**Background**
Small process plants dry, degas and distil with wet gas that ruins oil-sealed vacuum pumps. They need a liquid ring vacuum pump, complete with its electric motor, that fits existing skids and pipework. The maker is an iron foundry with its own machine and motor-winding shops. Its sand moulds fill no wall thinner than about 4 mm, and its die-casting cell runs only one aluminium alloy, A380.

**Goals**
- Draw at least 95 m³/h of gas and reach 40 mbar absolute, discharging to atmosphere.
- Use no more than 0.5 m³/h of fresh water, supplied at 15 °C and about atmospheric pressure.
- Run 15,000 hours at full vacuum before the bearings need changing.
- Let a fitter clean scale from the wet end without opening the motor.
- Works cost of €850 or less at 3,000 pumps a year.

**Constraints**
- Skid: four 12 mm holes, 190 mm across by 140 mm along the shaft; shaft 112 mm above the base (IEC 112M feet). The pump is always bolted down.
- Pipes: two G1½ gas connections facing up, 110 mm between centres; G3/8 for water; G1/4 for the drain.
- Space: 650 mm long, 250 mm wide, 330 mm high. Mass: 70 kg dry.
- Supply: three phases, 380 V, 50 Hz, at most 10 A.
- Gas: air and water vapour up to 70 °C, not aggressive. Room: 10 to 35 °C, with dust and splashing water (IP54).
- The wet end holds 3 bar of water pressure.
- A 12 mm test finger must not reach a moving or live part.

**Design reasoning**

**How fast the ring must run**

The water ring is the piston, so its speed limits the pressure it can work against. From 40 mbar to atmosphere it needs about 1 bar. A two-pole motor turns at about 2,880 rpm, which gives a 146 mm impeller a tip speed of 22 m/s and the water ½ × 1,000 × 22² = 2.4 bar.

A quieter four-pole motor at 1,440 rpm loses. I count on filling 76% of the swept volume, so 95 m³/h needs 125 m³/h swept, or 1.45 litres a turn. That is an impeller 1.2 times as large, with a tip speed of 13 m/s and only 0.87 bar. Its casing would also be about 260 mm wide, against 250 allowed.

**One shaft or two**

A separate pump joined to a standard motor needs about 200 mm for the head, 100 for its own two bearings, 120 for shaft ends and coupling, and 320 for the motor. That makes 740 mm, against 650. It also needs a baseplate, a coupling and alignment, which the cost aim won't bear.

So the impeller hangs on the motor's own shaft, ahead of the front bearing. The price is an overhung load. At full vacuum I take 750 N sideways and 600 N toward the cover. The shaft is stainless 420, because its front end is wet. Notches aside, the highest stress is in the 27.4 mm undercut before the front bearing, 91 mm from the impeller's middle: 750 × 91 gives 68 N m and 34 MPa.

A 6306 in front locates the shaft. A 6206 behind floats on a wave washer, so the shaft can grow with heat.

**Moving 110 m³/h through a 172 mm bore**

The casing's centre lies 11 mm above the shaft. The impeller tips clear the bore by 2 mm at the bottom and 24 mm at the top. With the tips 3 mm deep in water at the top, the cells hold 0.835 litres of gas a turn, or 144 m³/h; 76% of that is 110.

The eccentricity follows from the water. At tip speed, the 27 mm layer at the top carries 27 × 73 = 1,970 mm² per radian. That is just what the cells and the 2 mm gap hold at the bottom, so each cell empties and refills.

Fifteen blades, 2.5 mm thick, are cast in one with hub and shroud. Sand-cast iron would need 4 mm, and the extra metal would take 0.08 litres, a tenth of the sweep. The impeller is therefore a lost-wax casting in stainless 304.

**Keeping a 0.2 mm gap**

The impeller's open face runs 0.2 mm from the port plate, and gas leaks back through whatever gap there is. A rubber gasket in that chain would spoil it: 5% of a 4 mm gasket is the whole gap. So the port plate bears on the end of the casing's spigot, metal on metal. The rubber ring lies outside, squeezed from 4 to 3.1 mm, while the rims stand 1.2 mm apart. A shim behind the hub, chosen in steps of 0.05 mm, sets the gap.

The plate is grey iron, 10 mm thick. A full bar across it bends it about 0.04 mm; at 6 mm it would bend 0.17. Nickel plating keeps its running face from rusting to the impeller.

**Letting gas out at the right moment**

Near 40 mbar the gas must be squeezed almost to nothing before it leaves, so the fixed outlet is a small slit of about 255 mm². At light vacuum that alone would push 110 m³/h out at 120 m/s. Four earlier holes double the area, under a PTFE flap that opens only when the cell's pressure exceeds the outlet's. At deep vacuum, collapsing vapour can erode the blades, so a tube leads bleed air through a 3 mm orifice into the compressing cells.

**Water as coolant**

If all 3.85 kW went into 0.4 m³/h, the water would warm by 8 K to 23 °C, where it boils at 28 mbar. Half the flow would reach 32 °C and boil at 47 mbar, above the target. Vapour brings heat too: at 40 mbar, 110 m³/h of it at 70 °C is 2.8 kg/h, which gives off about 2 kW as it condenses. The full flow then reaches 27.5 °C and boils at 37 mbar. Orifices of 3.5 mm to the cells and 2 mm to the hub pass 0.4 m³/h at 0.9 bar (12.8 mm² × 13.4 m/s × 0.65). The hub's share flushes the shaft seal.

**Keeping water from the motor**

A bought 28 mm mechanical seal closes the casing. What it leaks falls out through slots in the casing's neck. A rubber slinger and a lip seal guard the bearing behind. The rubber seals in the wet end are FKM or EPDM, which bear 70 °C.

**The motor**

The stator core is 160 mm across and 130 long. Each phase has 220 turns of 1 mm wire and carries 4.6 A, so the delta draws 4.6 × √3 = 8 A. The rotor cage is die cast in A380, the only alloy the cell runs. It conducts less than half as well as pure rotor aluminium, so slip may be 8% or more instead of 4%.

**Castings, and what they ask**

At 3,000 a year, sand-cast grey iron suits frame, shields, casing, cover and port plate. A stainless head would resist more gases, but the brief has none that attack iron and the cost aim rules it out. The frame's fins are 4 mm at the tip so that they fill. In each shield, bearing seat and frame spigot are turned in one chucking, so that they are true to each other. The fan is moulded, the cowl drawn from sheet, and the terminal box and lid are die cast. Bearings, seals, glands and fasteners are bought.

**Order of assembly**

The wound and varnished stator is pressed into the frame and its leads are fed up to the terminal pad. The rotor goes in with its front bearing and shield, then rear shield, fan and cowl. Terminal box and connections follow. At the wet end go slinger, casing, seal, shim and impeller. Cover and port plate, already screwed together, close it with five M8 bolts.

**Check against the brief**

- Suction of 95 m³/h: to be tested; 110 calculated, or 105 if slip doubles.
- 40 mbar: to be tested, with hot vapour as well; the water boils at 28 with dry gas, but at 37 with pure vapour at 70 °C.
- Water: 0.4 m³/h calculated; to be tested.
- Bearing life: to be tested. The front bearing carries about 1,040 N radially and 770 N axially with washer and seal spring, which gives about 17,000 hours. The life of its sealed-in grease at running temperature has still to be worked out.
- Cleaning: met. Cover and plate come off together and the motor stays shut, but the gas and water pipes must come off first.
- Feet, shaft height and connections: met. Four 12 mm holes at 190 × 140 mm, shaft 112 mm up; two G1½ facing up, 110 mm apart, G3/8 for water and G1/4 for the drain.
- Size: met, 579 × 226 × 291 mm with shipping caps, against 650 × 250 × 330. Mass: met, 61 kg against 70.
- Current: 8 A calculated; to be tested.
- Gas and room temperatures, IP54: to be tested.
- 3 bar: to be tested. Pressure (8 kN) and gasket (about 6 kN) ask 2.8 kN of each cover bolt, or 77 MPa. Preload must exceed that to keep the plate seated, and the tightening torque has yet to be set.
- Test finger: met. Grille holes are 8 mm, the cowl's mouth is parted into openings of 9 mm at most, the slots in the casing's neck are 10 mm wide, and the terminal lid needs a tool.
- Cost: not costed; every piece must be priced against the €850 before release. The single shaft, the iron head and the A380 cage serve it.

Weak spots: the A380 cage adds rotor heat, while the polyester slot liners want the winding below about 130 °C, so winding temperature is the first thing to measure. The pump must never run dry, and must be drained before frost. The head overhangs the feet, so the pump tips unless bolted. The eyebolt sits over the motor, so lifting needs a second sling at the head. Before release the casing must get an eyebolt of its own for that sling, and the manual must say that both slings stay on whenever the feet aren't bolted. The model still lacks the casing's eyebolt.

design.py (build123d, millimetres) builds the pieces and their assembly, and ends with product, the parts list, where each made piece names the folder of its shop programs. Its other words: bodies: what moves as one, the first standing still; joins: how the copies of a body hold; joints: a tree, each at 0 in the pose drawn; loose: taken away before the rest moves; flexible: thin and springy; order: each copy with the way it comes from, and how far; show: about six seconds of the product at work; stands: false if it is held, hung or bolted down; mounted: what a wall, door or bench holds; in_place: wound, tied or threaded where it sits; limbs: a latch, tab or flap that bends as part of its piece; yearly: how many are made in a year; spec: the ratings, loads, sizes and flows of such a product; drives: what moves each axis; tools: tool points with their payload; harnesses: wires and cables with their ends, holds and runs, cut to length; tolerances: datums, sizes and fits that matter, by piece. Part 1 of 4:

FILE: design.py
"""Close-coupled liquid ring vacuum pump: 110 m3/h, 33 mbar, 3.85 kW at 2,880 rpm.

x runs along the shaft from the pump to the fan, 0 at the front foot holes. The inlet is on the -y side.
Pieces that lie round the shaft have their origin on its axis. Angles about it count from the top toward -y.
"""
import math

from build123d import *


# ---- Main sizes
AXIS_Z = 112
FOOT_ALONG, FOOT_ACROSS, FOOT_HOLE = 140, 190, 12
RPM, WATTS, VOLTS, HERTZ = 2880, 3850, 380, 50
STATOR_PRESS, ROTOR_PRESS, BEARING_PRESS, RUBBER_GRIP = 0.1, 0.06, 0.01, 1   # interferences
SPIGOT_PLAY, PLATE_PLAY = 0.04, 0.1                               # of what centres the shaft, and in the cover's recess
RIM_GAP = 1.2                                                     # between casing and cover
GASKET_T, GASKET_GAP, GASKET_W, GASKET_BORE, GASKET_ROOM_D = 4, 3.1, 4, 185, 197   # the casing's rubber gasket: free, clamped, wide
FOAM_T, FOAM_GAP = 2, 1.3                                         # the terminal box's foam gaskets, free and clamped
CAST_FILLET, LEAD_IN = 3, 0.5
EDGE_BREAK, SHEET_BREAK = 0.5, 0.25                               # on cut edges that a hand meets
PITCH = {4: 0.7, 5: 0.8, 6: 1.0, 8: 1.25, 10: 1.5}
CLEAR = {4: 4.5, 5: 5.5, 6: 6.6, 8: 9, 10: 11}
COUNTERBORE, COUNTERSINK = 11, 13.44                              # for M6: ISO 4762, ISO 10642
DRILL_POINT = math.tan(math.radians(20)) / 2                      # of a 140 degree drill, in diameters
G112, G38, G14 = (47.8, 2.309, 45.25), (16.66, 1.337, 15.25), (13.16, 1.337, 11.8)   # ISO 228 pipe threads: major diameter, pitch, core hole

# ---- Standard parts
HEX = {5: (8, 3.5, 4.7), 8: (13, 5.3, 6.8), 10: (16, 6.4, 8.4)}   # across flats, head, nut
WASHER = {4: (4.3, 12, 1), 5: (5.3, 10, 1)}                       # bore, outside, thick
SERRATED, SERRATIONS = (4.3, 8, 0.9), 11                          # DIN 6798 A for M4, as tightened
LOCK = {5: (5.1, 9.2, 1.2), 8: (8.1, 14.8, 2), 10: (10.2, 18.1, 2.2)}   # DIN 127 B spring lock washers
FRONT_BEARING = (30, 72, 19, 12.3, 8)                             # 6306-2Z: bore, outside, width, size and number of the balls
REAR_BEARING = (30, 62, 16, 9.5, 9)                               # 6206-2Z
BALL_PLAY = 0.01
LIP_SEAL = (28, 47, 7)                                            # DIN 3760
SEAL_SEAT_D, SEAL_SEAT_L, SEAL_HEAD_D, SEAL_HEAD_L, SEAL_FACE_L = 43, 7.5, 49, 26.5, 6   # EN 12756 bellows seal for shaft 28
SEAL_TAIL_L, SEAL_COLLAR_T, SEAL_WIRE, SEAL_TURNS = 4, 0.8, 3, 3
SEAL_SPRING_FREE = 30
IMPELLER_KEY, FAN_KEY = (8, 7, 40, 4), (6, 6, 20, 3.5)            # DIN 6885 A: wide, high, long, depth in the shaft
BEARING_CLIP, FAN_CLIP = (28.6, 1.5, 3.5), (21, 1.2, 2.8)         # DIN 471: groove diameter, thick, wide
O_RING = (9, 1.5)
CAP_RING, DRAIN_RING = (6.2, 9.9, 1), (13.2, 16.9, 1.5)           # DIN 7603 A sealing rings
DRAIN_PLUG_L, CASING_PLUG_L, WAVE_STRIP = 10, 10, 0.8

# ---- Motor frame (origin midway between the foot holes)
FRAME_X, FRAME_L = FOOT_ALONG / 2, 214
BARREL_R, COLLAR_R, COLLAR_L = 87, 93, 6
REGISTER_D, REGISTER_L = 166, 5                                   # H7 seats of the shields
STATOR_SHOULDER = 1                                               # leaves 3 round the end turns
SHIELD_TAP_L, BOX_TAP_L, EYE_TAP_L, RIVET_D, RIVET_HOLE_L = 19, 10, 16, 2, 7
BOLT_ANGLES, BOLT_R = (0, 120, 240), 98
RIB_R, RIB_TIP, RIB_ROOT = 106.5, 18, 21
FIN_PITCH, FIN_R, FIN_ROOT = 12, 107, 5
FIN_TIP = 4                                                       # thick enough for grey iron to fill
SIDE_FINS, SHORT_FIN, SHORT_FIN_BACK = [k * FIN_PITCH for k in range(-3, 5)], 62.5, 22   # heights above the axis
TOP_FINS = ((17.5, 105), (29, 104), (40.5, 101), (52, 98))        # y, tip above the axis
OUTLET_TOP_FIN = (65, 93)                                         # where the inlet side has the rating plate
UNDER_FINS, UNDER_FIN_R = range(-3, 4), 104
FIN_RAKE = 30
FOOT_L, FOOT_OUT, FOOT_IN, FOOT_T, FOOT_RIB = 182, 113, 73, 15, 22
FOOT_WEB = (52, -65)                                              # y and z where the web meets the barrel
CHANNEL_W, CHANNEL_H = 22, 5
FOOT_POCKET_D, FOOT_SEAT, FOOT_LAND = 25, 6.5, (38, 30)           # for a bolt's head and its socket; the sole round each hole
BOX_X, PAD_L, PAD_W, PAD_TOP = 15, 92, 100, 118
PAD_POCKET, PAD_FLOOR_R = (76, 72), 89
LEAD_WINDOW, WINDOW_X, WINDOW_Y, WINDOW_LIP_R = (24, 22), -9, -23, 2
EYE_X, EYE_BOSS, EYE_TOP = 98, 23, 115
TAG_L, TAG_W, TAG_T, TAG_ANGLE, TAG_R, TAG_RIVETS = 80, 40, 0.6, 40.5, 107.5, 73   # rating plate

# ---- Stator and rotor
# 220 turns a phase at 380 V give 7.7 mWb a pole: 0.7 T in the air gap, and 1.5 T in the teeth and in the yoke.
CORE_L, CORE_D, CORE_BORE, AIR_GAP, LAMINATION_T = 130, 160, 84, 0.4, 0.5
CONDUCTORS, WIRE_D, PHASE_AMPS = 55, 1, 4.6                       # in each slot
SLOTS, SLOT_MOUTH, SLOT_FROM, SLOT_TO, SLOT_NARROW, SLOT_WIDE = 24, 3, 43, 55, 6, 9.2
SLOT_ANGLE = 360 / SLOTS
LINER_T, LINER_CUFF, WEDGE_T = 0.3, 4, 0.8
WEDGE_FROM = SLOT_FROM + 0.2                                      # the wedge slides in clear of the stamped tooth tips, and the varnish fills the play
COIL_W, COIL_T, COIL_CORNER, COIL_BEND, COIL_GAP = 12.5, 7.1, 2, 6.5, 0.5   # a coil's end turn: along the shaft, radial
COIL_PITCHES, KNEE_ANGLE = (9, 11), 5                             # slots spanned by the two concentric coils of a pole; what a knee takes of the span
OVERHANG_FROM, TIER_R, TIER_PITCH = 22, 59.2, 8.7               # the six poles' end turns lap like shingles: each climbs through all three tiers
POLE_STEP = 60
OVERHANG_TO = OVERHANG_FROM + 2 * COIL_W + COIL_GAP
END_FACE = (OVERHANG_FROM - OVERHANG_TO) / 2                      # of the end turns at the pump end, from their middle
COIL_REACHES = (OVERHANG_FROM + COIL_W / 2, OVERHANG_TO - COIL_W / 2)
WINDING_TURN = SLOT_ANGLE                                         # brings a trough between the end turns in line with the frame's window
PHASE_ANGLE = {phase: WINDING_TURN - 120 * k for k, phase in enumerate("UVW")}   # the field turns anticlockwise, facing the cover
POLE_ANGLE = {"1": 90, "2": 270}                                  # of the poles in which a phase starts and finishes
SEPARATOR_T, LACING_D, LACING_ANGLE, CROSSOVER_D = 0.38, 0.8, 2.2, 2.6
BARS, BAR_FROM, BAR_TO, BAR_NARROW, BAR_WIDE = 20, 27, 38, 2.6, 5.6
RING_IN, RING_OUT, RING_T, WAFTERS, WAFTER_L = 22, 41, 7, 10, 14
SKEW, PEG_D, PEG_L = SLOT_ANGLE, 4, 6

# ---- Shields (origins on the faces that bear on the frame)
FRONT_X, REAR_X = FRAME_X - FRAME_L / 2, FRAME_X + FRAME_L / 2
BELL_RIM, BELL_L, WAIST_R, NOSE_R, NOSE_L = 10, 29, 78, 75.5, 61.5
SPIGOT_D, SHIELD_L, NOSE_CHAMFER = 124, 69, 1.5
FRONT_LUG_L, FRONT_LUG_ROOT, FRONT_LUG_DRAFT = 22, 32, 1.5
LUG_SEAT_R, LUG_SEAT_DEEP = 89.5, 1.5                             # turned seats of the shield bolts
SHIELD_WALL, FRONT_HUB_R, FRONT_SEAT = 6, 51, 54
CAP_T, CAP_GAP, CAP_SCREW_R, CAP_SCREW_SINK = 9, 0.5, 44, 9
CAP_R, CAP_BORE, GREASE_ROOM_R, GREASE_ROOM_L = 52, 41, 32, 3
FRONT_HUB_END = FRONT_BEARING[2] - CAP_GAP - FRONT_SEAT
FRONT_BORE, REAR_BORE = 34, 42                                    # between bearing and lip seal
CASING_SCREW_ANGLES, CASING_SCREW_R, CASING_TAP_L = (45, 135, 225, 315), 50, 16
REAR_LUG_L, REAR_L, REAR_HUB_R, REAR_HUB_END, REAR_SEAT, WAVE_T = 14, 28, 38, -1, 19, 2
GUARD_ANGLES, GUARD_T, GUARD_L, REAR_LUG_ROOT = range(11, 110, 7), 5, 6, 23   # ribs from each lug to the next

# ---- Fan and cowl
COWL_X, COWL_R, COWL_T, COWL_STRAIGHT, COWL_L, COWL_END_R = 166.5, 110.5, 1, 73, 105, 79
COWL_SHOULDER, COWL_CORNER, COWL_SCREW_X = 26, 8, 183
GRILLE_HOLE, GRILLE_CORNER, GRILLE_PITCH, GRILLE_R = 8, 2, 11, 68
FAN_X, FAN_R, FAN_HUB_L, FAN_L, FAN_BLADES, FAN_WALL = 211, 82, 28, 42, 7, 3

# ---- Terminal box (origin under its floor)
BOX_Z = AXIS_Z + PAD_TOP + FOAM_GAP
BOX_L, BOX_W, BOX_H, BOX_CORNER, BOX_WALL = 100, 110, 44, 11, 3
BOX_FLANGE, BOX_EAR_W, BOX_EAR_L = 6, 9, 6.5
LID_L, LID_W, LID_CORNER, LID_SKIRT, LID_T = 118, 128, 8, 5.5, 2.5
CROWN_L, CROWN_W, CROWN_H, CROWN_SLOPE, CROWN_CORNER = 101, 108, 12, 10, 12
LID_SCREWS = (102, 112)
LID_STOP_D, BOX_STOP_D, STOP_PLAY = 7.5, 8.5, 0.5                 # the screws draw metal stops tight, which set the squeeze and pass on the earth
LID_Z = BOX_Z + BOX_H + FOAM_GAP
GLAND_D, GLAND_PITCH, GLAND_APART, GLAND_UP, GLAND_Y = 25, 1.5, 38, 21, 54.5   # M25 x 1.5
GLAND_COLLAR_D, GLAND_RING_T, GLAND_RING_GAP = 32, 1.5, 1.2       # its sealing ring, free and clamped
GLAND_SEAT_D, GLAND_THREAD_L = 33, 6
BARE_D, BARE_DEEP = 12, 0.5                                       # spot faces that carry the earth and are masked from the paint
BOX_SCREWS, EARTH_AT, BOSS_H = (74, 84), (38, 0), 10
LEAD_SLOT, LEAD_SLOT_CORNER, LEAD_SLOT_DRAFT, LEAD_Y = (52, 12), 5, 6, 24
BOARD_L, BOARD_W, BOARD_H, BOARD_DECK, STUD_PITCH = 60, 38, 12, 5, 20
LINK_T, LINK_W = 1, 10

# ---- Stator leads. Side "1" takes the three starts, side "2" the three finishes.
LEAD_MM2, LEAD_D, LEAD_CORE_D = 1.5, 3.04, 1.7                    # fine tinned strands in silicone, 180 C
JOINT_SLEEVE_D, SLEEVE_D = 3.6, 7                                 # silicone-coated glass sleeving, over a joint and over three leads
JOINT_ASIDE, JOINT_RISE = 1.5, 35                                 # off the middle of the coil's face; degrees at which the lead leaves it
JOINTS = {"1": (("W1", -35, 22), ("U1", 20, 21), ("V1", 77, 21)),   # from the bottom up: angle from the middle of its pole, length to its tie
          "2": (("V2", 42, 21), ("U2", -20, 21), ("W2", -82, 35))}
LEAD_TIES = ((JOINT_SLEEVE_D, -1), (2 * LEAD_D, 0), (SLEEVE_D, 1))   # for one, two and three leads: the eye, and the tier on which it lies
TIE_SPANS = {"1": ((61, -1, 2.5), (71, 0, 7)),                    # from tie to tie: length; midway, the tier and the height over the end turns
             "2": ((70, 0, 2.5), (70, 0, 7))}
SLEEVE_COLOUR = {"1": "white", "2": "red"}
TAPE_X, TAPE_R = -26, 72                                          # where glass tape holds the sleeves down in the trough, clear of the window's edge
TAPES = {"1": (22.5, 40), "2": (16.5, 53)}                        # angle; length from the last tie
# Each sleeve's length and way through the window, as x and y from its middle and height over the shaft; where its end points
SLEEVES = {"1": (50, ((-3, -4.5, 72), (3, -4.5, 81), (9, -4.5, 90), (20, -4.5, 94)), (1, 0, 0)),
           "2": (62, ((-4, 4, 74), (1, 5, 84), (6, 6, 95), (15, 12, 100), (19, 24, 100)), (0, 1, 0))}
# Each lead's length from the sleeve to its lug, and its loop of slack in the terminal pad, from its hole in the box's floor
LOOPS = {"U1": (66, ((24, 2, -21), (21, 8, -14), (11, 5, -11))), "V1": (50, ((7, -3, -22), (9, -2, -15))), "W1": (62, ((-7, -4, -27), (3, -2, -21))),
         "W2": (62, ((13, -10, -24), (6, -1, -24), (1, 0, -17))), "U2": (59, ((-3, -8, -25), (0, 3, -20))), "V2": (68, ((-20, -10, -24), (-8, -1, -24), (-1, 0, -17)))}
LUG_T, LUG_DROP, LUG_BARREL_D, LUG_CRIMP_L, LUG_LIFT = 0.8, 12, 4, 7, 12   # the lift takes a lug over its stud
MARKER_T, MARKER_L, MARKER_LAP = 0.5, 14, 3                       # as shrunk; how far it laps the lead
GROMMET_T, GROMMET_RIM, GROMMET_WALL, GROMMET_BEAD, GROMMET_NOSE = 2.5, 2, 1.8, 0.7, 2
GROMMET_HOLE, GROMMET_SLIT = 3.3, 1.2

# ---- Casing (origin on its rim)
ECCENTRIC = 11
CASING_L, NECK_R, NECK_LIP = 111, 67, 6
NECK_ROOT_R, NECK_TURNED_L = 69.5, 30                             # as cast; the rest is turned true to the recess
CASING_X = FRONT_X - SHIELD_L - CASING_L
RIM_R, RIM_L, DRUM_R, DRUM_END_R, DRUM_L = 101.5, 8, 93.5, 92, 81
HEAD_ANGLES, HEAD_BOLT_R = (0, 72, 144, 216, 288), 104
HEAD_LUG_R, HEAD_LUG_TIP, HEAD_LUG_ROOT, CASING_LUG_L, COVER_LUG_L = 116, 22, 32, 15.5, 33
NECK_NOTCH, LEAK_SLOT_W, LEAK_SLOT_L, LEAK_ANGLES = 54, 10, 9, (90, 180, 270)
CHAMBER_D, CHAMBER_L, SEAL_ROOM_R, NECK_WALL = 172, 74, 29, 7
CASING_SCREW_SINK, CASING_PLUG_SINK, CASING_PLUG_TAP_L = 21, 0.5, 13   # a plug over each screw keeps it dry
CASING_SPIGOT_L = 12                                              # carries the chamber on into the cover; the port plate bears on its end, so no gasket sets the impeller's gap

# ---- Cover (origin on its rim)
COVER_X = CASING_X - RIM_GAP
COVER_L, COVER_FACE_R, COVER_RIM_L, COVER_WAIST_L = 60, 90, 27, 41
PORT_APART, PORT_BACK, PORT_TOP = 110, 54, 126
SOCKET_D, SOCKET_L, SOCKET_CONE, DUCT_D, DUCT_KNEE, DUCT_TIP = 67, 32, 9, 54, 38, 0
FEED_AT, BLEED_AT, DRAIN_AT = (-33, 48), (27, 29), (0, -67)       # y, and height over the shaft
NIPPLE_BOSS_D, NIPPLE_BOSS_L = 27, 84
ARROW_Y, ARROW_Z, ARROW_L = 57, -27, 20
PORT_THREAD_L, NIPPLE_THREAD_L, DUCT_BORE = 22, 12, 42
PORT_BORE_L, NIPPLE_BORE_L, FEED_BORE = 29, 16, 10
DRAIN_SEAT_D, DRAIN_SEAT, DRAIN_THREAD_L = 18, 3, 14
SPOT_FACE_D = 20                                                  # under the bolts' heads
COVER_WALL, ROOM_R, GALLERY_R, GALLERY_W = 6, 85, 16, 18

# ---- Port plate, valve and cavitation tube
PLATE_D, PLATE_T, PLATE_GASKET_T = 184, 10, 0.5
PLATE_X = CASING_X - CASING_SPIGOT_L - PLATE_T
PLATE_RECESS = PLATE_T + PLATE_GASKET_T + CASING_SPIGOT_L - RIM_GAP
PLATE_SCREWS, PLATE_SCREW_SINK, PLATE_TAP_L = ((0, 80), (-8, -46)), 0.5, 13
WINDOW_IN, WINDOW_OUT = 34, ((145, 47), (85, 60), (28, 67))       # inlet window: inner radius; angle and radius of its outer edge
VALVE_HOLES, VALVE_HOLE_D = ((-80, 41), (-76, 53), (-101, 41), (-94, 53)), 9
SLIT_R, SLIT_W, SLIT_FROM, SLIT_TO = 39, 10, -126, -152
ORIFICES = (((0, 39), 3.5), ((0, 0), 2), (BLEED_AT, 3), ((0, -73), 2))   # water to the cells and to the hub, bleed air, dirt drain
FLAP_FROM, FLAP_HINGE, FLAP_TO, FLAP_W, FLAP_Z, FLAP_T, FLAP_LIFT = 33, 63, 77, 35, 2.5, 1, 10
BACKSTOP_T, VALVE_SCREW_Y, VALVE_SCREWS_APART = 2, 70, 20
TUBE_D, TUBE_BORE, TUBE_L, TUBE_SEAT, TUBE_GROOVE = 12, 6, 49, 6, 43
TUBE_DRILL, TUBE_PRESS, TUBE_PLAY, O_RING_GROOVE = 11.8, 0.04, 0.1, (9.6, 2.1)
TUBE_BODY_D, TUBE_BODY_END, O_RING_LEAD = 14, 29, 1

# ---- Impeller (origin on its open face)
# With the blade tips 3 deep in the water ring at the top, the cells sweep 0.835 litres a turn: 144 m3/h, of which 110 is 76%.
AXIAL_GAP = 0.2
IMPELLER_X = PLATE_X + PLATE_T + AXIAL_GAP
IMPELLER_D, IMPELLER_W, SHROUD_T, HUB_R, HUB_BACK_R = 146, 85, 3, 32, 35
BLADES, BLADE_T, BLADE_OFFSET, FIRST_BLADE = 15, 2.5, 26, 10
HUB_POCKET_R, HUB_POCKET_L, HUB_RECESS = 26, 33, 4
FLUSH_R, PULLER_D, PULLER_TAP_L = 21, 8, 14                       # two holes flush the seal, and are tapped for a puller
SHIM_D, SHIM_T, END_WASHER_D, END_WASHER_T, SLINGER_D, SLINGER_T = 40, 0.8, 34, 8, 52, 2

# ---- Shaft
SHAFT_X = IMPELLER_X + HUB_POCKET_L + 0.8
SHOULDER_X = IMPELLER_X + IMPELLER_W - HUB_RECESS + SHIM_T
FRONT_BEARING_X = FRONT_X - FRONT_SEAT
REAR_BEARING_X = REAR_X + REAR_SEAT - WAVE_T - REAR_BEARING[2]
CORE_X = FRAME_X - CORE_L / 2
HUB_BORE, SEAL_D, JOURNAL_D, BODY_D, ROTOR_BORE, FAN_BORE = 24, 28, 30, 36, 38, 22
ABUTMENT_D = 40                                                   # behind the locating bearing: DIN 5418 asks 37 at least for a 6306
SHAFT_TAP_L, CENTRE_MOUTHS = 21, (11, 6.7)                        # DIN 332 centres
SHAFT_LEAD = 0.3                                                  # rise of a lead-in over 1 mm
UNDERCUT_L, UNDERCUT_DEEP, UNDERCUT_R = 2.5, 0.3, 0.6             # DIN 509 E
SHAFT_STEPS = (                                                   # diameter, up to x, whether it is ground
    (HUB_BORE - 0.02, SHOULDER_X, True),                          # impeller
    (SEAL_D, FRONT_BEARING_X - 4.5, True),                        # mechanical seal, slinger and lip seal
    (JOURNAL_D + BEARING_PRESS, FRONT_BEARING_X + FRONT_BEARING[2], True),
    (ABUTMENT_D, CORE_X - 10, False),
    (ROTOR_BORE + 4, CORE_X, False),                              # collar
    (ROTOR_BORE + ROTOR_PRESS, CORE_X + CORE_L + 2, True),
    (BODY_D, REAR_BEARING_X, False),
    (JOURNAL_D + BEARING_PRESS, REAR_BEARING_X + REAR_BEARING[2] + 1, True),
    (SEAL_D, FAN_X, True),                                        # lip seal
    (FAN_BORE - 0.04, FAN_X + FAN_HUB_L + 5, False))
COLLAR_STEP, SHAFT_L = 4, SHAFT_STEPS[-1][1] - SHAFT_X
IMPELLER_KEY_X, FAN_KEY_X = SHOULDER_X - 24, FAN_X + FAN_HUB_L / 2
KEYWAYS = ((IMPELLER_KEY_X - SHAFT_X, HUB_BORE, IMPELLER_KEY), (FAN_KEY_X - SHAFT_X, FAN_BORE, FAN_KEY))
CLIP_PLAY = 0.1
CLIP_GROOVES = [(x - SHAFT_X, x - SHAFT_X + way * (clip[1] + CLIP_PLAY), clip[0] / 2)   # from, to, radius
                for x, way, clip in ((FRONT_BEARING_X, -1, BEARING_CLIP), (FAN_X + FAN_HUB_L, 1, FAN_CLIP))]
SEAL_FLOOR_X = SHOULDER_X + SEAL_HEAD_L + SEAL_SEAT_L

# ---- Shipping caps
PLUG_D, PLUG_T = 70, 1.5
PLUG_SKIRT, PLUG_WALL, PLUG_GRIP = 12, 0.8, 0.35

FORE, AFT, UP, DOWN = (-1, 0, 0), (1, 0, 0), (0, 0, 1), (0, 0, -1)


# ---- Sketches and features that many pieces share
def polar(angle, r, side=0):
    """y and z of a place r from the axis, and side across that radius."""
    a = math.radians(angle)
    return -r * math.sin(a) + side * math.cos(a), r * math.cos(a) + side * math.sin(a)


def head_polar(angle, r, side=0):
    """The same about the casing's centre."""
    y, z = polar(angle, r, side)
    return y, z + ECCENTRIC


def corners(size):
    return [(i * size[0] / 2, j * size[1] / 2) for i in (-1, 1) for j in (-1, 1)]


def across(x):
    """The plane square to the shaft at x."""
    return Plane.YZ.offset(x)


def level(z):
    return Plane.XY.offset(z)


def outline(points, plane=Plane.XY):
    """A face through corners (u, v) or (u, v, radius)."""
    if sum(a[0] * b[1] - a[1] * b[0] for a, b in zip(points, [*points[1:], points[0]])) < 0:
        points = points[::-1]
    with BuildSketch(plane) as face:
        Polygon(*[p[:2] for p in points], align=None)
        for p in points:
            if len(p) > 2:
                fillet(face.vertices().sort_by_distance((*p[:2], 0))[0], p[2])
    return face.sketch


def rounded(plane, length, width, radius, at=(0, 0)):
    with BuildSketch(plane) as face:
        with Locations(at):
            RectangleRounded(length, width, radius)
    return face.sketch


def disc(plane, d, at=(0, 0)):
    with BuildSketch(plane) as face:
        with Locations(at):
            Circle(d / 2)
    return face.sketch


def turn_x(points, at=(0, 0), mode=Mode.ADD):
    """Revolves corners (x, r) about the line along x through y, z."""
    revolve(outline(points, Plane((0, *at), x_dir=AFT, z_dir=UP)), Axis((0, *at), AFT), mode=mode)


def turn_z(points, at=(0, 0), mode=Mode.ADD):
    """Revolves corners (r, z) about the upright line through x, y."""
    revolve(outline(points, Plane((*at, 0), x_dir=AFT, z_dir=(0, -1, 0))), Axis((*at, 0), UP), mode=mode)


def bore(at, along, d, depth, point=False):
    """A hole from a face, flat-bottomed or ending in the drill's point."""
    mouth = Plane(at, z_dir=along)
    section = outline([(0, 0), (d / 2, 0), (d / 2, depth), (0, depth + DRILL_POINT * d * point)], Plane(at, x_dir=mouth.x_dir, z_dir=-mouth.y_dir))
    revolve(section, Axis(at, along), mode=Mode.SUBTRACT)


def tap_drill(d):
    return round(d - PITCH[d], 1)


def tap(at, along, d, depth):
    """A blind metric thread, drilled three pitches deeper."""
    bore(at, along, d, depth)
    bore(at, along, tap_drill(d), depth + 3 * PITCH[d], point=True)


def spigot(d, end, shoulder, play=SPIGOT_PLAY):
    """Corners (x, r) of a centring spigot, from its chamfered end to its shoulder."""
    r, way = (d - play) / 2, math.copysign(1, shoulder - end)
    return [(end, r - LEAD_IN), (end + way * LEAD_IN, r), (shoulder, r)]


def seat(d, mouth, floor, lead=LEAD_IN):
    """Corners (x, r) of a bored seat, from its chamfered mouth to its floor."""
    return [(mouth, d / 2 + LEAD_IN), (mouth + math.copysign(lead, floor - mouth), d / 2), (floor, d / 2)]


def to_axis(profile):
    return [(profile[0][0], 0), *profile, (profile[-1][0], 0)]


def sharp(sketch):
    """The corners at which a sketch's edges don't run on smoothly."""
    ends = [(edge @ t, edge % t) for edge in sketch.edges() for t in (0, 1)]

    def kinked(vertex):
        one, other = [way for at, way in ends if (at - Vector(vertex)).length < 0.001]
        return one.cross(other).length > 0.01

    return sketch.vertices().filter_by(kinked)


def rims(part, axis, *places):
    """The outer edges of the faces that lie square to an axis at these places."""
    faces = part.faces().filter_by(axis)
    return ShapeList(edge for at in places for face in faces.filter_by_position(axis, at - 0.01, at + 0.01) for edge in face.outer_wire().edges())


def beyond(r):
    """Picks edges whose middles lie further than r from the shaft's axis."""
    return lambda edge: math.hypot((edge @ 0.5).Y, (edge @ 0.5).Z) > r


def lug(plane, angle, root_r, root, tip_r, tip, place=polar, radius=2.5):
    """The tapered section of a bolt lug."""
    return outline([place(angle, root_r, -root / 2), place(angle, root_r, root / 2),
                    (*place(angle, tip_r, tip / 2), radius), (*place(angle, tip_r, -tip / 2), radius)], plane)


def fin(angle, side, tip_r):
    """The section of a cooling fin that points along angle, side off the axis."""
    root_r = math.sqrt(BARREL_R ** 2 - (abs(side) + FIN_ROOT) ** 2) - 1
    return lug(Plane.XY, angle, root_r, FIN_ROOT, tip_r, FIN_TIP, lambda a, r, s: polar(a, r, s + side), 1.2)


def ring(inside, outside, thick):
    with BuildPart() as part:
        with BuildSketch():
            Circle(outside / 2)
            Circle(inside / 2, mode=Mode.SUBTRACT)
        extrude(amount=thick)
    return part.part


# ---- Motor housings
def rooted(sections, radius=2):
    """The barrel's section with others that are blended into it."""
    with BuildSketch() as barrel:
        Circle(BARREL_R)
        add(sections)
        fillet(barrel.vertices().filter_by(lambda v: abs(math.hypot(v.X, v.Y) - BARREL_R) < 0.01 and abs(v.Y) > 0.01), radius)
    return barrel.sketch


def side_pad(corners, length):
    """A pad or rib on the barrel's side, from its section; its ends have draft outward."""
    with BuildPart() as pad:
        extrude(outline(corners, across(0)), length, both=True)
        extrude(outline([(length / 2 + 4, 0), (length / 2, FOOT_OUT), (-length / 2, FOOT_OUT), (-length / 2 - 4, 0), (-length / 2, -FOOT_OUT), (length / 2, -FOOT_OUT)]),
                AXIS_Z, both=True, mode=Mode.INTERSECT)
    return pad.part


FRAME_BORE = [*seat(REGISTER_D, -FRAME_L / 2, REGISTER_L + 1 - FRAME_L / 2), (REGISTER_L + 1 - FRAME_L / 2, CORE_D / 2 - STATOR_SHOULDER),
              (-CORE_L / 2, CORE_D / 2 - STATOR_SHOULDER),
              *seat(CORE_D, CORE_L / 2 + 5, -CORE_L / 2, 3)[::-1], (FRAME_L / 2 - REGISTER_L - 1, CORE_D / 2 + LEAD_IN),
              *seat(REGISTER_D, FRAME_L / 2, FRAME_L / 2 - REGISTER_L - 1)[::-1]]   # the shields' registers, and the stator's seat with its shoulder
FOOT_HOLES = corners((FOOT_ALONG, FOOT_ACROSS))
TAG_PLANE = Plane((0, *polar(TAG_ANGLE, TAG_R)), x_dir=AFT, z_dir=(0, *polar(TAG_ANGLE, 1)))


def motor_frame_body():
    """The finned barrel with its feet and pads, before it is bored and drilled."""
    half, floor, box_x = FRAME_L / 2, -AXIS_Z, BOX_X - FRAME_X
    rise = 30
    rake = rise * math.tan(math.radians(FIN_RAKE))

    def side_fin(z, s):
        return fin(90 * s, z * s, math.sqrt(FIN_R ** 2 - z ** 2))

    def rake_ends(end):
        turn_x(to_axis([(end, BARREL_R), (end - rake, BARREL_R + rise), (rake - end, BARREL_R + rise), (-end, BARREL_R)]), mode=Mode.INTERSECT)

    with BuildSketch() as corner:
        # On the outlet side the last upright fin and the top level fin share a root
        add([fin(0, *OUTLET_TOP_FIN), side_fin(SHORT_FIN, -1)])
        fillet(corner.vertices().sort_by_distance((OUTLET_TOP_FIN[0], SHORT_FIN, 0))[:4], 2)
    fins = [side_fin(k, s) for k in SIDE_FINS for s in (-1, 1)]
    fins += [fin(0, s * y, z) for y, z in TOP_FINS for s in (-1, 1)] + [corner.sketch]
    fins += [fin(180, k * FIN_PITCH, math.sqrt(UNDER_FIN_R ** 2 - (k * FIN_PITCH) ** 2)) for k in UNDER_FINS]
    ribs = [lug(Plane.XY, angle, BARREL_R - 5, RIB_ROOT, RIB_R, RIB_TIP, radius=2) for angle in BOLT_ANGLES]
    # The lower ribs are filled out level beneath and blended into the fin above
    fills = [outline([(s * y, z, *r) for y, z, *r in ((60, -50), (75, -37), (97, -37), (85, -37.9, 1.5), (95.5, -45), (85, -60.2), (60, -61))]) for s in (-1, 1)]
    (web_y, web_z), inner, outer = FOOT_WEB, (FOOT_ACROSS - CHANNEL_W) / 2, (FOOT_ACROSS + CHANNEL_W) / 2
    foot = [(FOOT_OUT, floor), (FOOT_OUT, floor + FOOT_T, 2), (FOOT_IN + 6, floor + FOOT_T, 3), (web_y + 4, web_z + 3), (web_y - 5, web_z - 3),
            (FOOT_IN - 0.2, floor + 4, 3), (FOOT_IN, floor), (inner - 2, floor), (inner, floor + CHANNEL_H, 1.2), (outer, floor + CHANNEL_H, 1.2), (outer + 2, floor)]
    feet = [outline([(s * y, *rest) for y, *rest in foot]) for s in (-1, 1)]
    with BuildPart() as stand:
        # Feet to IEC 112M, each on a slanted web, with a rib above and a channel underneath
        extrude(across(-half) * rooted(feet, CAST_FILLET), FRAME_L)
        extrude(outline([(-FOOT_L / 2, floor), (FOOT_L / 2, floor), (FOOT_L / 2 + 2, 0), (-FOOT_L / 2 - 2, 0)], Plane.XZ), 2 * FOOT_OUT, both=True, mode=Mode.INTERSECT)
        for s in (-1, 1):
            add(side_pad([(s * (FOOT_OUT - 4), floor + FOOT_T - 1), (s * 76, -55), (s * web_y, -55), (s * (FOOT_IN + 4), floor + FOOT_T - 1)], FOOT_RIB))
            fillet(stand.edges(Select.NEW), 2)
        # A land fills the channel round each hole, so that the nut presses iron onto the base
        for at in FOOT_HOLES:
            extrude(rounded(level(floor), *FOOT_LAND, 1, at), CHANNEL_H + 1, taper=-15)
    with BuildPart() as hollow:
        # The terminal pad is cored down to a floor that follows the barrel, which leaves no heavy place under its walls
        extrude(rounded(level(PAD_TOP), *PAD_POCKET, 8, (box_x, 0)), -45, taper=2)
        extrude(disc(across(-half), 2 * PAD_FLOOR_R), FRAME_L, mode=Mode.SUBTRACT)
        fillet(hollow.edges(Select.NEW), CAST_FILLET)
    with BuildPart() as frame:
        # The short fin under the rating plate, the finned barrel with raked ends, and its collars
        extrude(across(-half) * rooted([side_fin(SHORT_FIN, 1)]), FRAME_L)
        rake_ends(half - COLLAR_L - SHORT_FIN_BACK)
        extrude(across(-half) * rooted(fins + fills), FRAME_L)
        rake_ends(half - COLLAR_L - 0.5)
        turn_x(to_axis([(half, COLLAR_R), (half - COLLAR_L + 2, COLLAR_R, 2), (half - COLLAR_L - 1, BARREL_R),
                        (COLLAR_L + 1 - half, BARREL_R), (COLLAR_L - 2 - half, COLLAR_R, 2), (-half, COLLAR_R)]))
        # The top level fin on the outlet side begins square at the front collar
        extrude(across(COLLAR_L + 2 - half) * rooted([side_fin(SHORT_FIN, -1)]), SHORT_FIN_BACK)
        # Ribs that take the shield bolts
        extrude(across(-half) * rooted(ribs), FRAME_L)
        add(stand.part)
        # Pads for terminal box, eyebolt and rating plate
        extrude(rounded(level(PAD_TOP), PAD_L, PAD_W, 5, (box_x, 0)), -55, taper=-1.5)
        extrude(rounded(level(EYE_TOP), EYE_BOSS, EYE_BOSS, 4, (EYE_X - FRAME_X, 0)), -35, taper=-2)
        extrude(rounded(level(TOP_FINS[0][1] - 3), EYE_BOSS, 2 * TOP_FINS[0][0], 1, (EYE_X - FRAME_X, 0)), -20, taper=-2)
        upper, lower = polar(TAG_ANGLE, TAG_R, TAG_W / 2 + 3), polar(TAG_ANGLE, TAG_R, -TAG_W / 2 - 1)
        add(side_pad([upper, lower, (lower[0], SHORT_FIN), (upper[0], SHORT_FIN)], TAG_L + 1))
        # The hollow of the terminal pad, with a boss round the top bolt and a window for the leads
        add(hollow.part, mode=Mode.SUBTRACT)
        extrude(rounded(level(RIB_R), 26, RIB_TIP, 5, (box_x - PAD_POCKET[0] / 2 + 7, 0)), PAD_FLOOR_R - RIB_R - 2, taper=-5)
        extrude(rounded(level(PAD_FLOOR_R + 9), *LEAD_WINDOW, 6, (WINDOW_X - FRAME_X, WINDOW_Y)), -30, taper=2, mode=Mode.SUBTRACT)
        # The window's lip is rounded where the sleeves bend over it
        lip = (WINDOW_X - FRAME_X + LEAD_WINDOW[0] / 2, WINDOW_Y, math.sqrt(PAD_FLOOR_R ** 2 - WINDOW_Y ** 2))
        fillet(frame.edges().sort_by_distance(lip)[0], WINDOW_LIP_R)
    return frame.part


def make_motor_frame():
    with BuildPart() as frame:
        add(motor_frame_body())
        turn_x(to_axis(FRAME_BORE), mode=Mode.SUBTRACT)
        for at in FOOT_HOLES:
            bore((*at, -AXIS_Z), UP, FOOT_HOLE, FOOT_T + 1)
            bore((*at, -AXIS_Z), UP, FOOT_POCKET_D, FOOT_SEAT)
        for angle in BOLT_ANGLES:
            tap((-FRAME_L / 2, *polar(angle, BOLT_R)), AFT, 8, SHIELD_TAP_L)
            tap((FRAME_L / 2, *polar(angle, BOLT_R)), FORE, 8, SHIELD_TAP_L)
        for x, y in corners(BOX_SCREWS):
            tap((BOX_X - FRAME_X + x, y, PAD_TOP), DOWN, 5, BOX_TAP_L)
        tap((EYE_X - FRAME_X, 0, EYE_TOP), DOWN, 8, EYE_TAP_L)
        for s in (-1, 1):
            bore(TAG_PLANE.from_local_coords((s * TAG_RIVETS / 2, 0)), -TAG_PLANE.z_dir, RIVET_D, RIVET_HOLE_L)
    return frame.part


# Seats of bearings and lip seals, H7, each from its mouth inward
FRONT_BEARING_SEAT = [*seat(FRONT_BEARING[1], FRONT_HUB_END, -FRONT_SEAT), (-FRONT_SEAT, GREASE_ROOM_R), (-FRONT_SEAT - GREASE_ROOM_L, GREASE_ROOM_R),
                      (-FRONT_SEAT - GREASE_ROOM_L, FRONT_BORE / 2), (LIP_SEAL[2] - SHIELD_L, FRONT_BORE / 2)]
FRONT_LIP_SEAT = seat(LIP_SEAL[1], -SHIELD_L, LIP_SEAL[2] - SHIELD_L, 1)
REAR_BEARING_SEAT = [*seat(REAR_BEARING[1], REAR_HUB_END, REAR_SEAT), (REAR_SEAT, REAR_BORE / 2), (REAR_L - LIP_SEAL[2], REAR_BORE / 2)]
REAR_LIP_SEAT = seat(LIP_SEAL[1], REAR_L, REAR_L - LIP_SEAL[2], 1)
SHIELD_HOLLOW_R = REGISTER_D / 2 - 4
NOSE_EDGE = [(-NOSE_L, NOSE_R - NOSE_CHAMFER), (NOSE_CHAMFER - NOSE_L, NOSE_R)]


def front_lug(angle):
    """A lug's section on the joint face."""
    return lug(across(0), angle, WAIST_R - 2, FRONT_LUG_ROOT, RIB_R + 0.5, RIB_TIP, radius=3)


def front_shield_body():
    """The bell with its lugs, hub and ribs, before it is bored and drilled."""
    floor = SHIELD_WALL + 1 - NOSE_L
    with BuildPart() as hollow:
        # Round the bearing hub, and between the ribs that take the casing screws
        turn_x(to_axis([(REGISTER_L, SHIELD_HOLLOW_R), (-BELL_RIM - 7, SHIELD_HOLLOW_R - 0.8, 6), (-BELL_L + 2, WAIST_R - SHIELD_WALL, 6),
                        (floor, NOSE_R - SHIELD_WALL, 4), (floor, FRONT_HUB_R + 0.7, 4), (FRONT_HUB_END, FRONT_HUB_R)]))
        for angle in CASING_SCREW_ANGLES:
            radial_plane = Plane((0, *polar(angle, FRONT_HUB_R - 5)), x_dir=AFT, z_dir=(0, *polar(angle, 1)))
            extrude(outline([(floor - 1, -10), (floor + 14, -9, 5), (floor + 14, 9, 5), (floor - 1, 10)], radial_plane), NOSE_R, mode=Mode.SUBTRACT)
            fillet(hollow.edges(Select.NEW), CAST_FILLET)
    with BuildPart() as shield:
        turn_x(to_axis([*spigot(REGISTER_D, REGISTER_L, 0), (0, COLLAR_R), (-BELL_RIM, COLLAR_R - 0.3, 5), (-BELL_L, WAIST_R, 8), *NOSE_EDGE[::-1],
                        *spigot(SPIGOT_D, -SHIELD_L, -NOSE_L)[::-1]]))
        for angle in BOLT_ANGLES:
            extrude(front_lug(angle), -FRONT_LUG_L - LUG_SEAT_DEEP, taper=FRONT_LUG_DRAFT)
            fillet(shield.edges(Select.NEW), CAST_FILLET)
        add(hollow.part, mode=Mode.SUBTRACT)
    return shield.part


def lug_seats(x, way):
    """Turns the seats of the shield bolts' heads at x."""
    turn_x([(x, LUG_SEAT_R), (x, 2 * BOLT_R), (x + 3 * way, 2 * BOLT_R), (x + 3 * way, LUG_SEAT_R)], mode=Mode.SUBTRACT)


def make_front_shield():
    with BuildPart() as shield:
        add(front_shield_body())
        turn_x(to_axis(FRONT_BEARING_SEAT + FRONT_LIP_SEAT[::-1]), mode=Mode.SUBTRACT)
        lug_seats(-FRONT_LUG_L, -1)
        chamfer(rims(shield, Axis.X, 0, -FRONT_LUG_L).filter_by(beyond(LUG_SEAT_R + 1)), EDGE_BREAK)
        for angle in BOLT_ANGLES:
            bore((0, *polar(angle, BOLT_R)), FORE, CLEAR[8], FRONT_LUG_L)
            bore((-SHIELD_L, *polar(angle, CAP_SCREW_R)), AFT, CLEAR[6], SHIELD_L + FRONT_HUB_END)
            bore((-SHIELD_L, *polar(angle, CAP_SCREW_R)), AFT, COUNTERBORE, CAP_SCREW_SINK)
        for angle in CASING_SCREW_ANGLES:
            tap((-SHIELD_L, *polar(angle, CASING_SCREW_R)), AFT, 8, CASING_TAP_L)
    return shield.part


CAP_INSIDE = [(0, GREASE_ROOM_R), (GREASE_ROOM_L, GREASE_ROOM_R, 1), (GREASE_ROOM_L, CAP_BORE / 2), (CAP_T, CAP_BORE / 2)]


def make_bearing_cap():
    """Clamps the outer ring of the locating bearing."""
    with BuildPart() as cap:
        turn_x([*CAP_INSIDE, (CAP_T, CAP_R - 0.3, 2), (0, CAP_R)])
        for angle in BOLT_ANGLES:
            bore((0, *polar(angle, CAP_SCREW_R)), AFT, 6, CAP_T)
    return cap.part


def rear_shield_body():
    """Dished, with three lugs that also carry the cowl, before it is bored and drilled."""
    dish = REAR_L - 4
    rib = extrude(lug(across(0), 0, COLLAR_R - 4, GUARD_T, FIN_R, GUARD_T, radius=1.5), GUARD_L, taper=1.5)
    with BuildPart() as shield:
        turn_x(to_axis([*spigot(REGISTER_D, -REGISTER_L, 0), (0, COLLAR_R), (7, COLLAR_R - 0.3, 4), (dish - 2, SHIELD_HOLLOW_R - 4, 10),
                        (dish, REAR_HUB_R, 3), (REAR_L, REAR_HUB_R - 4)]))
        for angle in BOLT_ANGLES:
            extrude(lug(across(0), angle, SHIELD_HOLLOW_R - 4, REAR_LUG_ROOT, COWL_R + 1.5, RIB_TIP), REAR_LUG_L + LUG_SEAT_DEEP, taper=1.5)
            fillet(shield.edges(Select.NEW), CAST_FILLET)
        # A comb of ribs all round parts the cowl's mouth into openings of 8, which keep fingers from the fan
        add([rib.rotate(Axis.X, angle + step) for angle in BOLT_ANGLES for step in GUARD_ANGLES])
        turn_x(to_axis([(-REGISTER_L, SHIELD_HOLLOW_R), (dish - 2 - SHIELD_WALL, SHIELD_HOLLOW_R - 1, 12), (dish - SHIELD_WALL, REAR_HUB_R + 0.7, 3),
                        (REAR_HUB_END, REAR_HUB_R)]), mode=Mode.SUBTRACT)
    return shield.part


def make_rear_shield():
    with BuildPart() as shield:
        add(rear_shield_body())
        turn_x(to_axis(REAR_BEARING_SEAT + REAR_LIP_SEAT[::-1]), mode=Mode.SUBTRACT)
        lug_seats(REAR_LUG_L, 1)
        extrude(disc(across(-REGISTER_L), 2 * (COWL_R - COWL_T)), REGISTER_L + REAR_L, mode=Mode.INTERSECT)
        for angle in BOLT_ANGLES:
            bore((0, *polar(angle, BOLT_R)), AFT, CLEAR[8], REAR_LUG_L)
            bore((COWL_SCREW_X - REAR_X, *polar(angle, COWL_R)), (0, *polar(angle, -1)), 4, COWL_R - BOLT_R)
    return shield.part


def grille_places():
    rows = [k * GRILLE_PITCH for k in range(-(GRILLE_R // GRILLE_PITCH), GRILLE_R // GRILLE_PITCH + 1)]
    return [(y, z) for y in rows for z in rows if math.hypot(y, z) <= GRILLE_R]


def cowl_profile(inset):
    """From the mouth to the middle of the grille, inset under the skin."""
    slant = inset * math.tan(math.radians(22.5))
    return [(0, COWL_R - inset), (COWL_STRAIGHT - slant, COWL_R - inset, COWL_SHOULDER - inset),
            (COWL_L - inset, COWL_END_R - slant, COWL_CORNER - inset), (COWL_L - inset, 0)]


def make_fan_cowl():
    with BuildPart() as cowl:
        turn_x(cowl_profile(0) + cowl_profile(COWL_T)[::-1])
        with BuildSketch(across(COWL_L)):
            with Locations(grille_places()):
                RectangleRounded(GRILLE_HOLE, GRILLE_HOLE, GRILLE_CORNER)
        extrude(amount=-COWL_T, mode=Mode.SUBTRACT)
        # The mouth and the outside of the grille are brushed
        mouth, *_, grille = cowl.faces().filter_by(Axis.X).sort_by(Axis.X)
        chamfer(mouth.edges() + grille.inner_wires().edges(), SHEET_BREAK)
        for angle in BOLT_ANGLES:
            bore((COWL_SCREW_X - COWL_X, *polar(angle, COWL_R + 1)), (0, *polar(angle, -1)), CLEAR[5], 4)
    return cowl.part


def fan_body():
    """Radial blades on a back disc, for either sense of rotation, before the hub is reamed."""
    hub, (key_w, key_h, _, key_depth) = FAN_BORE / 2 + FAN_WALL + 0.5, FAN_KEY
    key_top = FAN_BORE / 2 - key_depth + key_h + 0.3
    with BuildPart() as fan:
        for k in range(FAN_BLADES):
            extrude(lug(across(0), 360 * (k + 0.5) / FAN_BLADES, hub - 2, FAN_WALL, FAN_R + 2, FAN_WALL, radius=1), FAN_L, taper=0.7)
        turn_x([(0, 0), (0, FAN_R), (FAN_L - 8, FAN_R - 1, 4), (FAN_L, FAN_R - 10, 4), (FAN_L, 45, 8), (FAN_HUB_L - 4, hub + 2), (FAN_HUB_L - 4, 0)], mode=Mode.INTERSECT)
        turn_x([(0, 0), (0, FAN_R - 8), (FAN_WALL, FAN_R - 8.1), (FAN_WALL, hub + 0.4, 1.5), (FAN_HUB_L, hub), (FAN_HUB_L, 0)])
        fillet(fan.edges(Select.NEW), 0.8)
        extrude(lug(across(0), 0, 0, key_w + 2 * FAN_WALL, key_top + FAN_WALL, key_w + 2 * FAN_WALL), FAN_HUB_L, taper=0.7)
        extrude(disc(across(0), FAN_BORE - 1), FAN_HUB_L, taper=-0.55, mode=Mode.SUBTRACT)
        extrude(outline([(-key_w / 2, 0), (key_w / 2, 0), (key_w / 2, key_top), (-key_w / 2, key_top)], across(0)), FAN_HUB_L, taper=-0.55, mode=Mode.SUBTRACT)
    return fan.part


def make_fan():
    with BuildPart() as fan:
        add(fan_body())
        bore((0, 0, 0), AFT, FAN_BORE, FAN_HUB_L)
    return fan.part

# ---- Stator, rotor and shaft
def slot_section(inset=0.0, start=SLOT_FROM):
    """A round-bottomed stator slot between parallel teeth, lying along u."""
    narrow = (SLOT_NARROW + (SLOT_WIDE - SLOT_NARROW) * (start - SLOT_FROM) / (SLOT_TO - SLOT_FROM)) / 2 - inset
    wide = SLOT_WIDE / 2 - inset
    with BuildSketch() as slot:
        with BuildLine():
            Polyline((SLOT_TO, wide), (start, narrow), (start, -narrow), (SLOT_TO, -wide))
            ThreePointArc((SLOT_TO, -wide), (SLOT_TO + wide, 0), (SLOT_TO, wide))
        make_face()
    return slot.sketch


def bar_section():
    narrow, wide = BAR_NARROW / 2, BAR_WIDE / 2
    with BuildSketch() as bar:
        with BuildLine():
            Line((BAR_FROM, -narrow), (BAR_TO, -wide))
            ThreePointArc((BAR_TO, -wide), (BAR_TO + wide, 0), (BAR_TO, wide))
            Line((BAR_TO, wide), (BAR_FROM, narrow))
            ThreePointArc((BAR_FROM, narrow), (BAR_FROM - narrow, 0), (BAR_FROM, -narrow))
        make_face()
    return bar.sketch


def stator_stack(stock=0):
    """With stock, as it is stamped, before its seat is ground."""
    slot = slot_section()
    with BuildPart() as core:
        with BuildSketch(across(0)):
            Circle((CORE_D + STATOR_PRESS) / 2 + stock)
            Circle(CORE_BORE / 2, mode=Mode.SUBTRACT)
            with PolarLocations(0, SLOTS):
                add(slot, mode=Mode.SUBTRACT)
            with PolarLocations(CORE_BORE / 2, SLOTS):
                Rectangle(4, SLOT_MOUTH, mode=Mode.SUBTRACT)
        extrude(amount=CORE_L)
    return core.part


def make_stator_core():
    return stator_stack()


def make_slot_liner():
    with BuildPart() as liner:
        extrude(across(0) * (slot_section() - slot_section(LINER_T)), CORE_L + 2 * LINER_CUFF, dir=AFT)
    return liner.part


def make_slot_wedge():
    with BuildPart() as wedge:
        with BuildSketch(across(0)):
            with Locations((WEDGE_FROM + WEDGE_T / 2, 0)):
                Rectangle(WEDGE_T, SLOT_NARROW - 2 * LINER_T)
        extrude(amount=CORE_L + 2 * LINER_CUFF)
    return wedge.part


def tier_centre(tier):
    """An end turn is an arc in each tier, -1 to 1, about three corners of a hexagon, so that it runs parallel to the next pole's."""
    return Vector(0, *polar(POLE_ANGLE["1"] - SLOT_ANGLE / 2 + tier * POLE_STEP + 90, TIER_PITCH))


def on_end_turn(angle, x=0):
    """The plane square to the first pole's end turn, so far from its middle: u points outward, v along the shaft."""
    tier = round(angle / POLE_STEP)
    outward = Vector(0, *polar(POLE_ANGLE["1"] - SLOT_ANGLE / 2 + angle, 1))
    return Plane(tier_centre(tier) + outward * (TIER_R + tier * TIER_PITCH) + (x, 0, 0), x_dir=outward, z_dir=outward.cross(Vector(AFT)))


def along_end_turn(section, start, end, x=0):
    """Carries a section along the end turn, tier by tier."""
    for tier in (-1, 0, 1):
        first, last = max(start, (tier - 0.5) * POLE_STEP), min(end, (tier + 0.5) * POLE_STEP)
        if last > first:
            revolve(on_end_turn(first, x) * section, Axis(tier_centre(tier), AFT), last - first)


def coil(pitch, reach):
    """Two sides that lie pitch slots apart, either side of the -y axis, and end turns that stand reach off the core."""
    half, cuff = pitch * SLOT_ANGLE / 2, LINER_CUFF + 1
    arc, section = half - KNEE_ANGLE, rounded(Plane.XY, COIL_T, COIL_W, COIL_CORNER)
    in_slot = across(-cuff) * slot_section(LINER_T, WEDGE_FROM + WEDGE_T)
    with BuildPart() as wound:
        along_end_turn(section, -arc, arc, -reach)
        for s in (-1, 1):
            end, side = on_end_turn(s * arc, -reach), in_slot.rotate(Axis.X, 180 + s * half)
            knee = Axis(end.origin + (COIL_BEND, 0, 0), end.x_dir * s)
            revolve(end * section, knee, 90)
            loft([side, *[Pos(reach - x, 0, 0) * (end * section).rotate(knee, 90) for x in COIL_REACHES if x <= reach]], ruled=True)
            extrude(side, cuff + CORE_L / 2, dir=AFT)
        mirror(about=across(CORE_L / 2))
    return wound.part


def make_phase_winding():
    """Two poles of two concentric coils each, all four in series by sleeved crossovers at the pump end. All three phases are alike."""
    (inner, outer), arc = COIL_REACHES, COIL_PITCHES[1] * SLOT_ANGLE / 2 - 2 * KNEE_ANGLE
    coils = [coil(pitch, reach) for pitch, reach in zip(COIL_PITCHES, COIL_REACHES)]
    link = extrude(disc(across(-inner), CROSSOVER_D, tuple(on_end_turn(0).origin)[1:]), inner - outer)
    levels = (-outer, -OVERHANG_TO - COIL_GAP - CROSSOVER_D / 2)
    with BuildLine() as bridge:
        FilletPolyline(*[on_end_turn(arc, x).origin for x in levels], *[on_end_turn(-arc, x).origin.rotate(Axis.X, 180) for x in levels[::-1]], radius=CROSSOVER_D)
    path = bridge.wire()
    with BuildPart() as winding:
        add([part.rotate(Axis.X, turn) for part in (*coils, link) for turn in (0, 180)])
        sweep(disc(Plane(path @ 0, z_dir=path % 0), CROSSOVER_D), path)
    return winding.part


def make_phase_separator():
    """Lines a pole's end turns where the next pole's lie under them."""
    inside, wide = -COIL_T / 2, OVERHANG_TO - OVERHANG_FROM
    section = outline([(inside, 0), (inside, wide), (inside - SEPARATOR_T, wide), (inside - SEPARATOR_T, 0)])
    with BuildPart() as separator:
        along_end_turn(section, -POLE_STEP / 2, 1.5 * POLE_STEP)
    return separator.part


def skewed_bars():
    """The rotor's slots, which twist by one stator slot against noise and cogging."""
    bar = Solid.extrude_linear_with_rotation((across(0) * bar_section()).face(), (0, 0, 0), (CORE_L, 0, 0), SKEW)
    return [bar.rotate(Axis.X, 360 * k / BARS) for k in range(BARS)]


def rotor_stack(stock=0):
    """With stock, as it is stamped, before the air gap and the bore are ground."""
    with BuildPart() as core:
        with BuildSketch(across(0)):
            Circle(CORE_BORE / 2 - AIR_GAP + stock)
            Circle(ROTOR_BORE / 2 - stock, mode=Mode.SUBTRACT)
        extrude(amount=CORE_L)
        add(skewed_bars(), mode=Mode.SUBTRACT)
    return core.part


def make_rotor_core():
    return rotor_stack()


def cage_end(x, way):
    """An end ring with its wafters, and pegs between them for balancing washers."""
    with BuildPart() as end:
        turn_x([(x, RING_IN), (x, RING_OUT), (x + way * 2.8, RING_OUT), (x + way * RING_T, RING_OUT - 0.3, 1), (x + way * RING_T, RING_IN + 0.7, 1)])
        with BuildSketch(across(x + way * RING_T)):
            with PolarLocations((RING_IN + RING_OUT) / 2, WAFTERS):
                RectangleRounded(14, 4, 1.5)
        extrude(amount=way * WAFTER_L, taper=3)
        with BuildSketch(across(x + way * RING_T)):
            with PolarLocations((RING_IN + RING_OUT) / 2, WAFTERS, start_angle=180 / WAFTERS):
                Circle(PEG_D / 2)
        extrude(amount=way * PEG_L, taper=3)
        fillet([edge for wire in end.faces().filter_by(Axis.X).sort_by(Axis.X)[::way][1].inner_wires() if wire.length < 50 for edge in wire.edges()], 1)
    return end.part


def make_rotor_cage():
    """Bars and end rings, cast in one into the core."""
    with BuildPart() as cage:
        add([*skewed_bars(), cage_end(0, -1), cage_end(CORE_L, 1)])
    return cage.part


def shaft_side(way, stock=0, undercuts=True):
    """Corners (x, r) from the pump end (way 1) or the fan end (-1) up to the collar: each step has a lead-in, and an undercut at its shoulder."""
    ends = [0, *(end - SHAFT_X for _, end, _ in SHAFT_STEPS)]
    points = []
    for k in range(0 if way > 0 else len(SHAFT_STEPS) - 1, COLLAR_STEP + way, way):
        d, _, ground = SHAFT_STEPS[k]
        (start, shoulder), r, root = ends[k:k + 2][::way], d / 2 + stock * ground, d / 2 - UNDERCUT_DEEP
        points += [(start, d / 2 - SHAFT_LEAD), (start + way * (1 + (r - d / 2) / SHAFT_LEAD), r)]
        if k != COLLAR_STEP:
            run_out = shoulder - way * UNDERCUT_L
            points += [(run_out, r), (run_out + way * 1.2, root), (shoulder, root, UNDERCUT_R)] if undercuts else [(shoulder, r)]
    return points


def make_shaft():
    """One piece from impeller to fan."""
    with BuildPart() as shaft:
        turn_x(to_axis(shaft_side(1) + shaft_side(-1)[::-1]))
        for start, end, r in CLIP_GROOVES:
            turn_x([(start, r), (end, r), (end, 2 * r), (start, 2 * r)], mode=Mode.SUBTRACT)
        for x, d, (wide, high, long, depth) in KEYWAYS:
            with BuildSketch(level(d / 2 - depth)):
                with Locations((x, 0)):
                    SlotOverall(long, wide)
            extrude(amount=high, mode=Mode.SUBTRACT)
        tap((0, 0, 0), AFT, 10, SHAFT_TAP_L)
        for x, way, mouth in zip((0, SHAFT_L), (1, -1), CENTRE_MOUTHS):
            turn_x([(x, 0), (x, mouth / 2), (x + way * mouth / 2 / math.tan(math.radians(30)), 0)], mode=Mode.SUBTRACT)
    return shaft.part


# ---- Terminal box
BOX_BOSSES = ((-STUD_PITCH / 2, 0), (STUD_PITCH / 2, 0), EARTH_AT)   # for the board and the earth screw
GLANDS = [(s * GLAND_APART / 2, -GLAND_Y, GLAND_UP) for s in (-1, 1)]
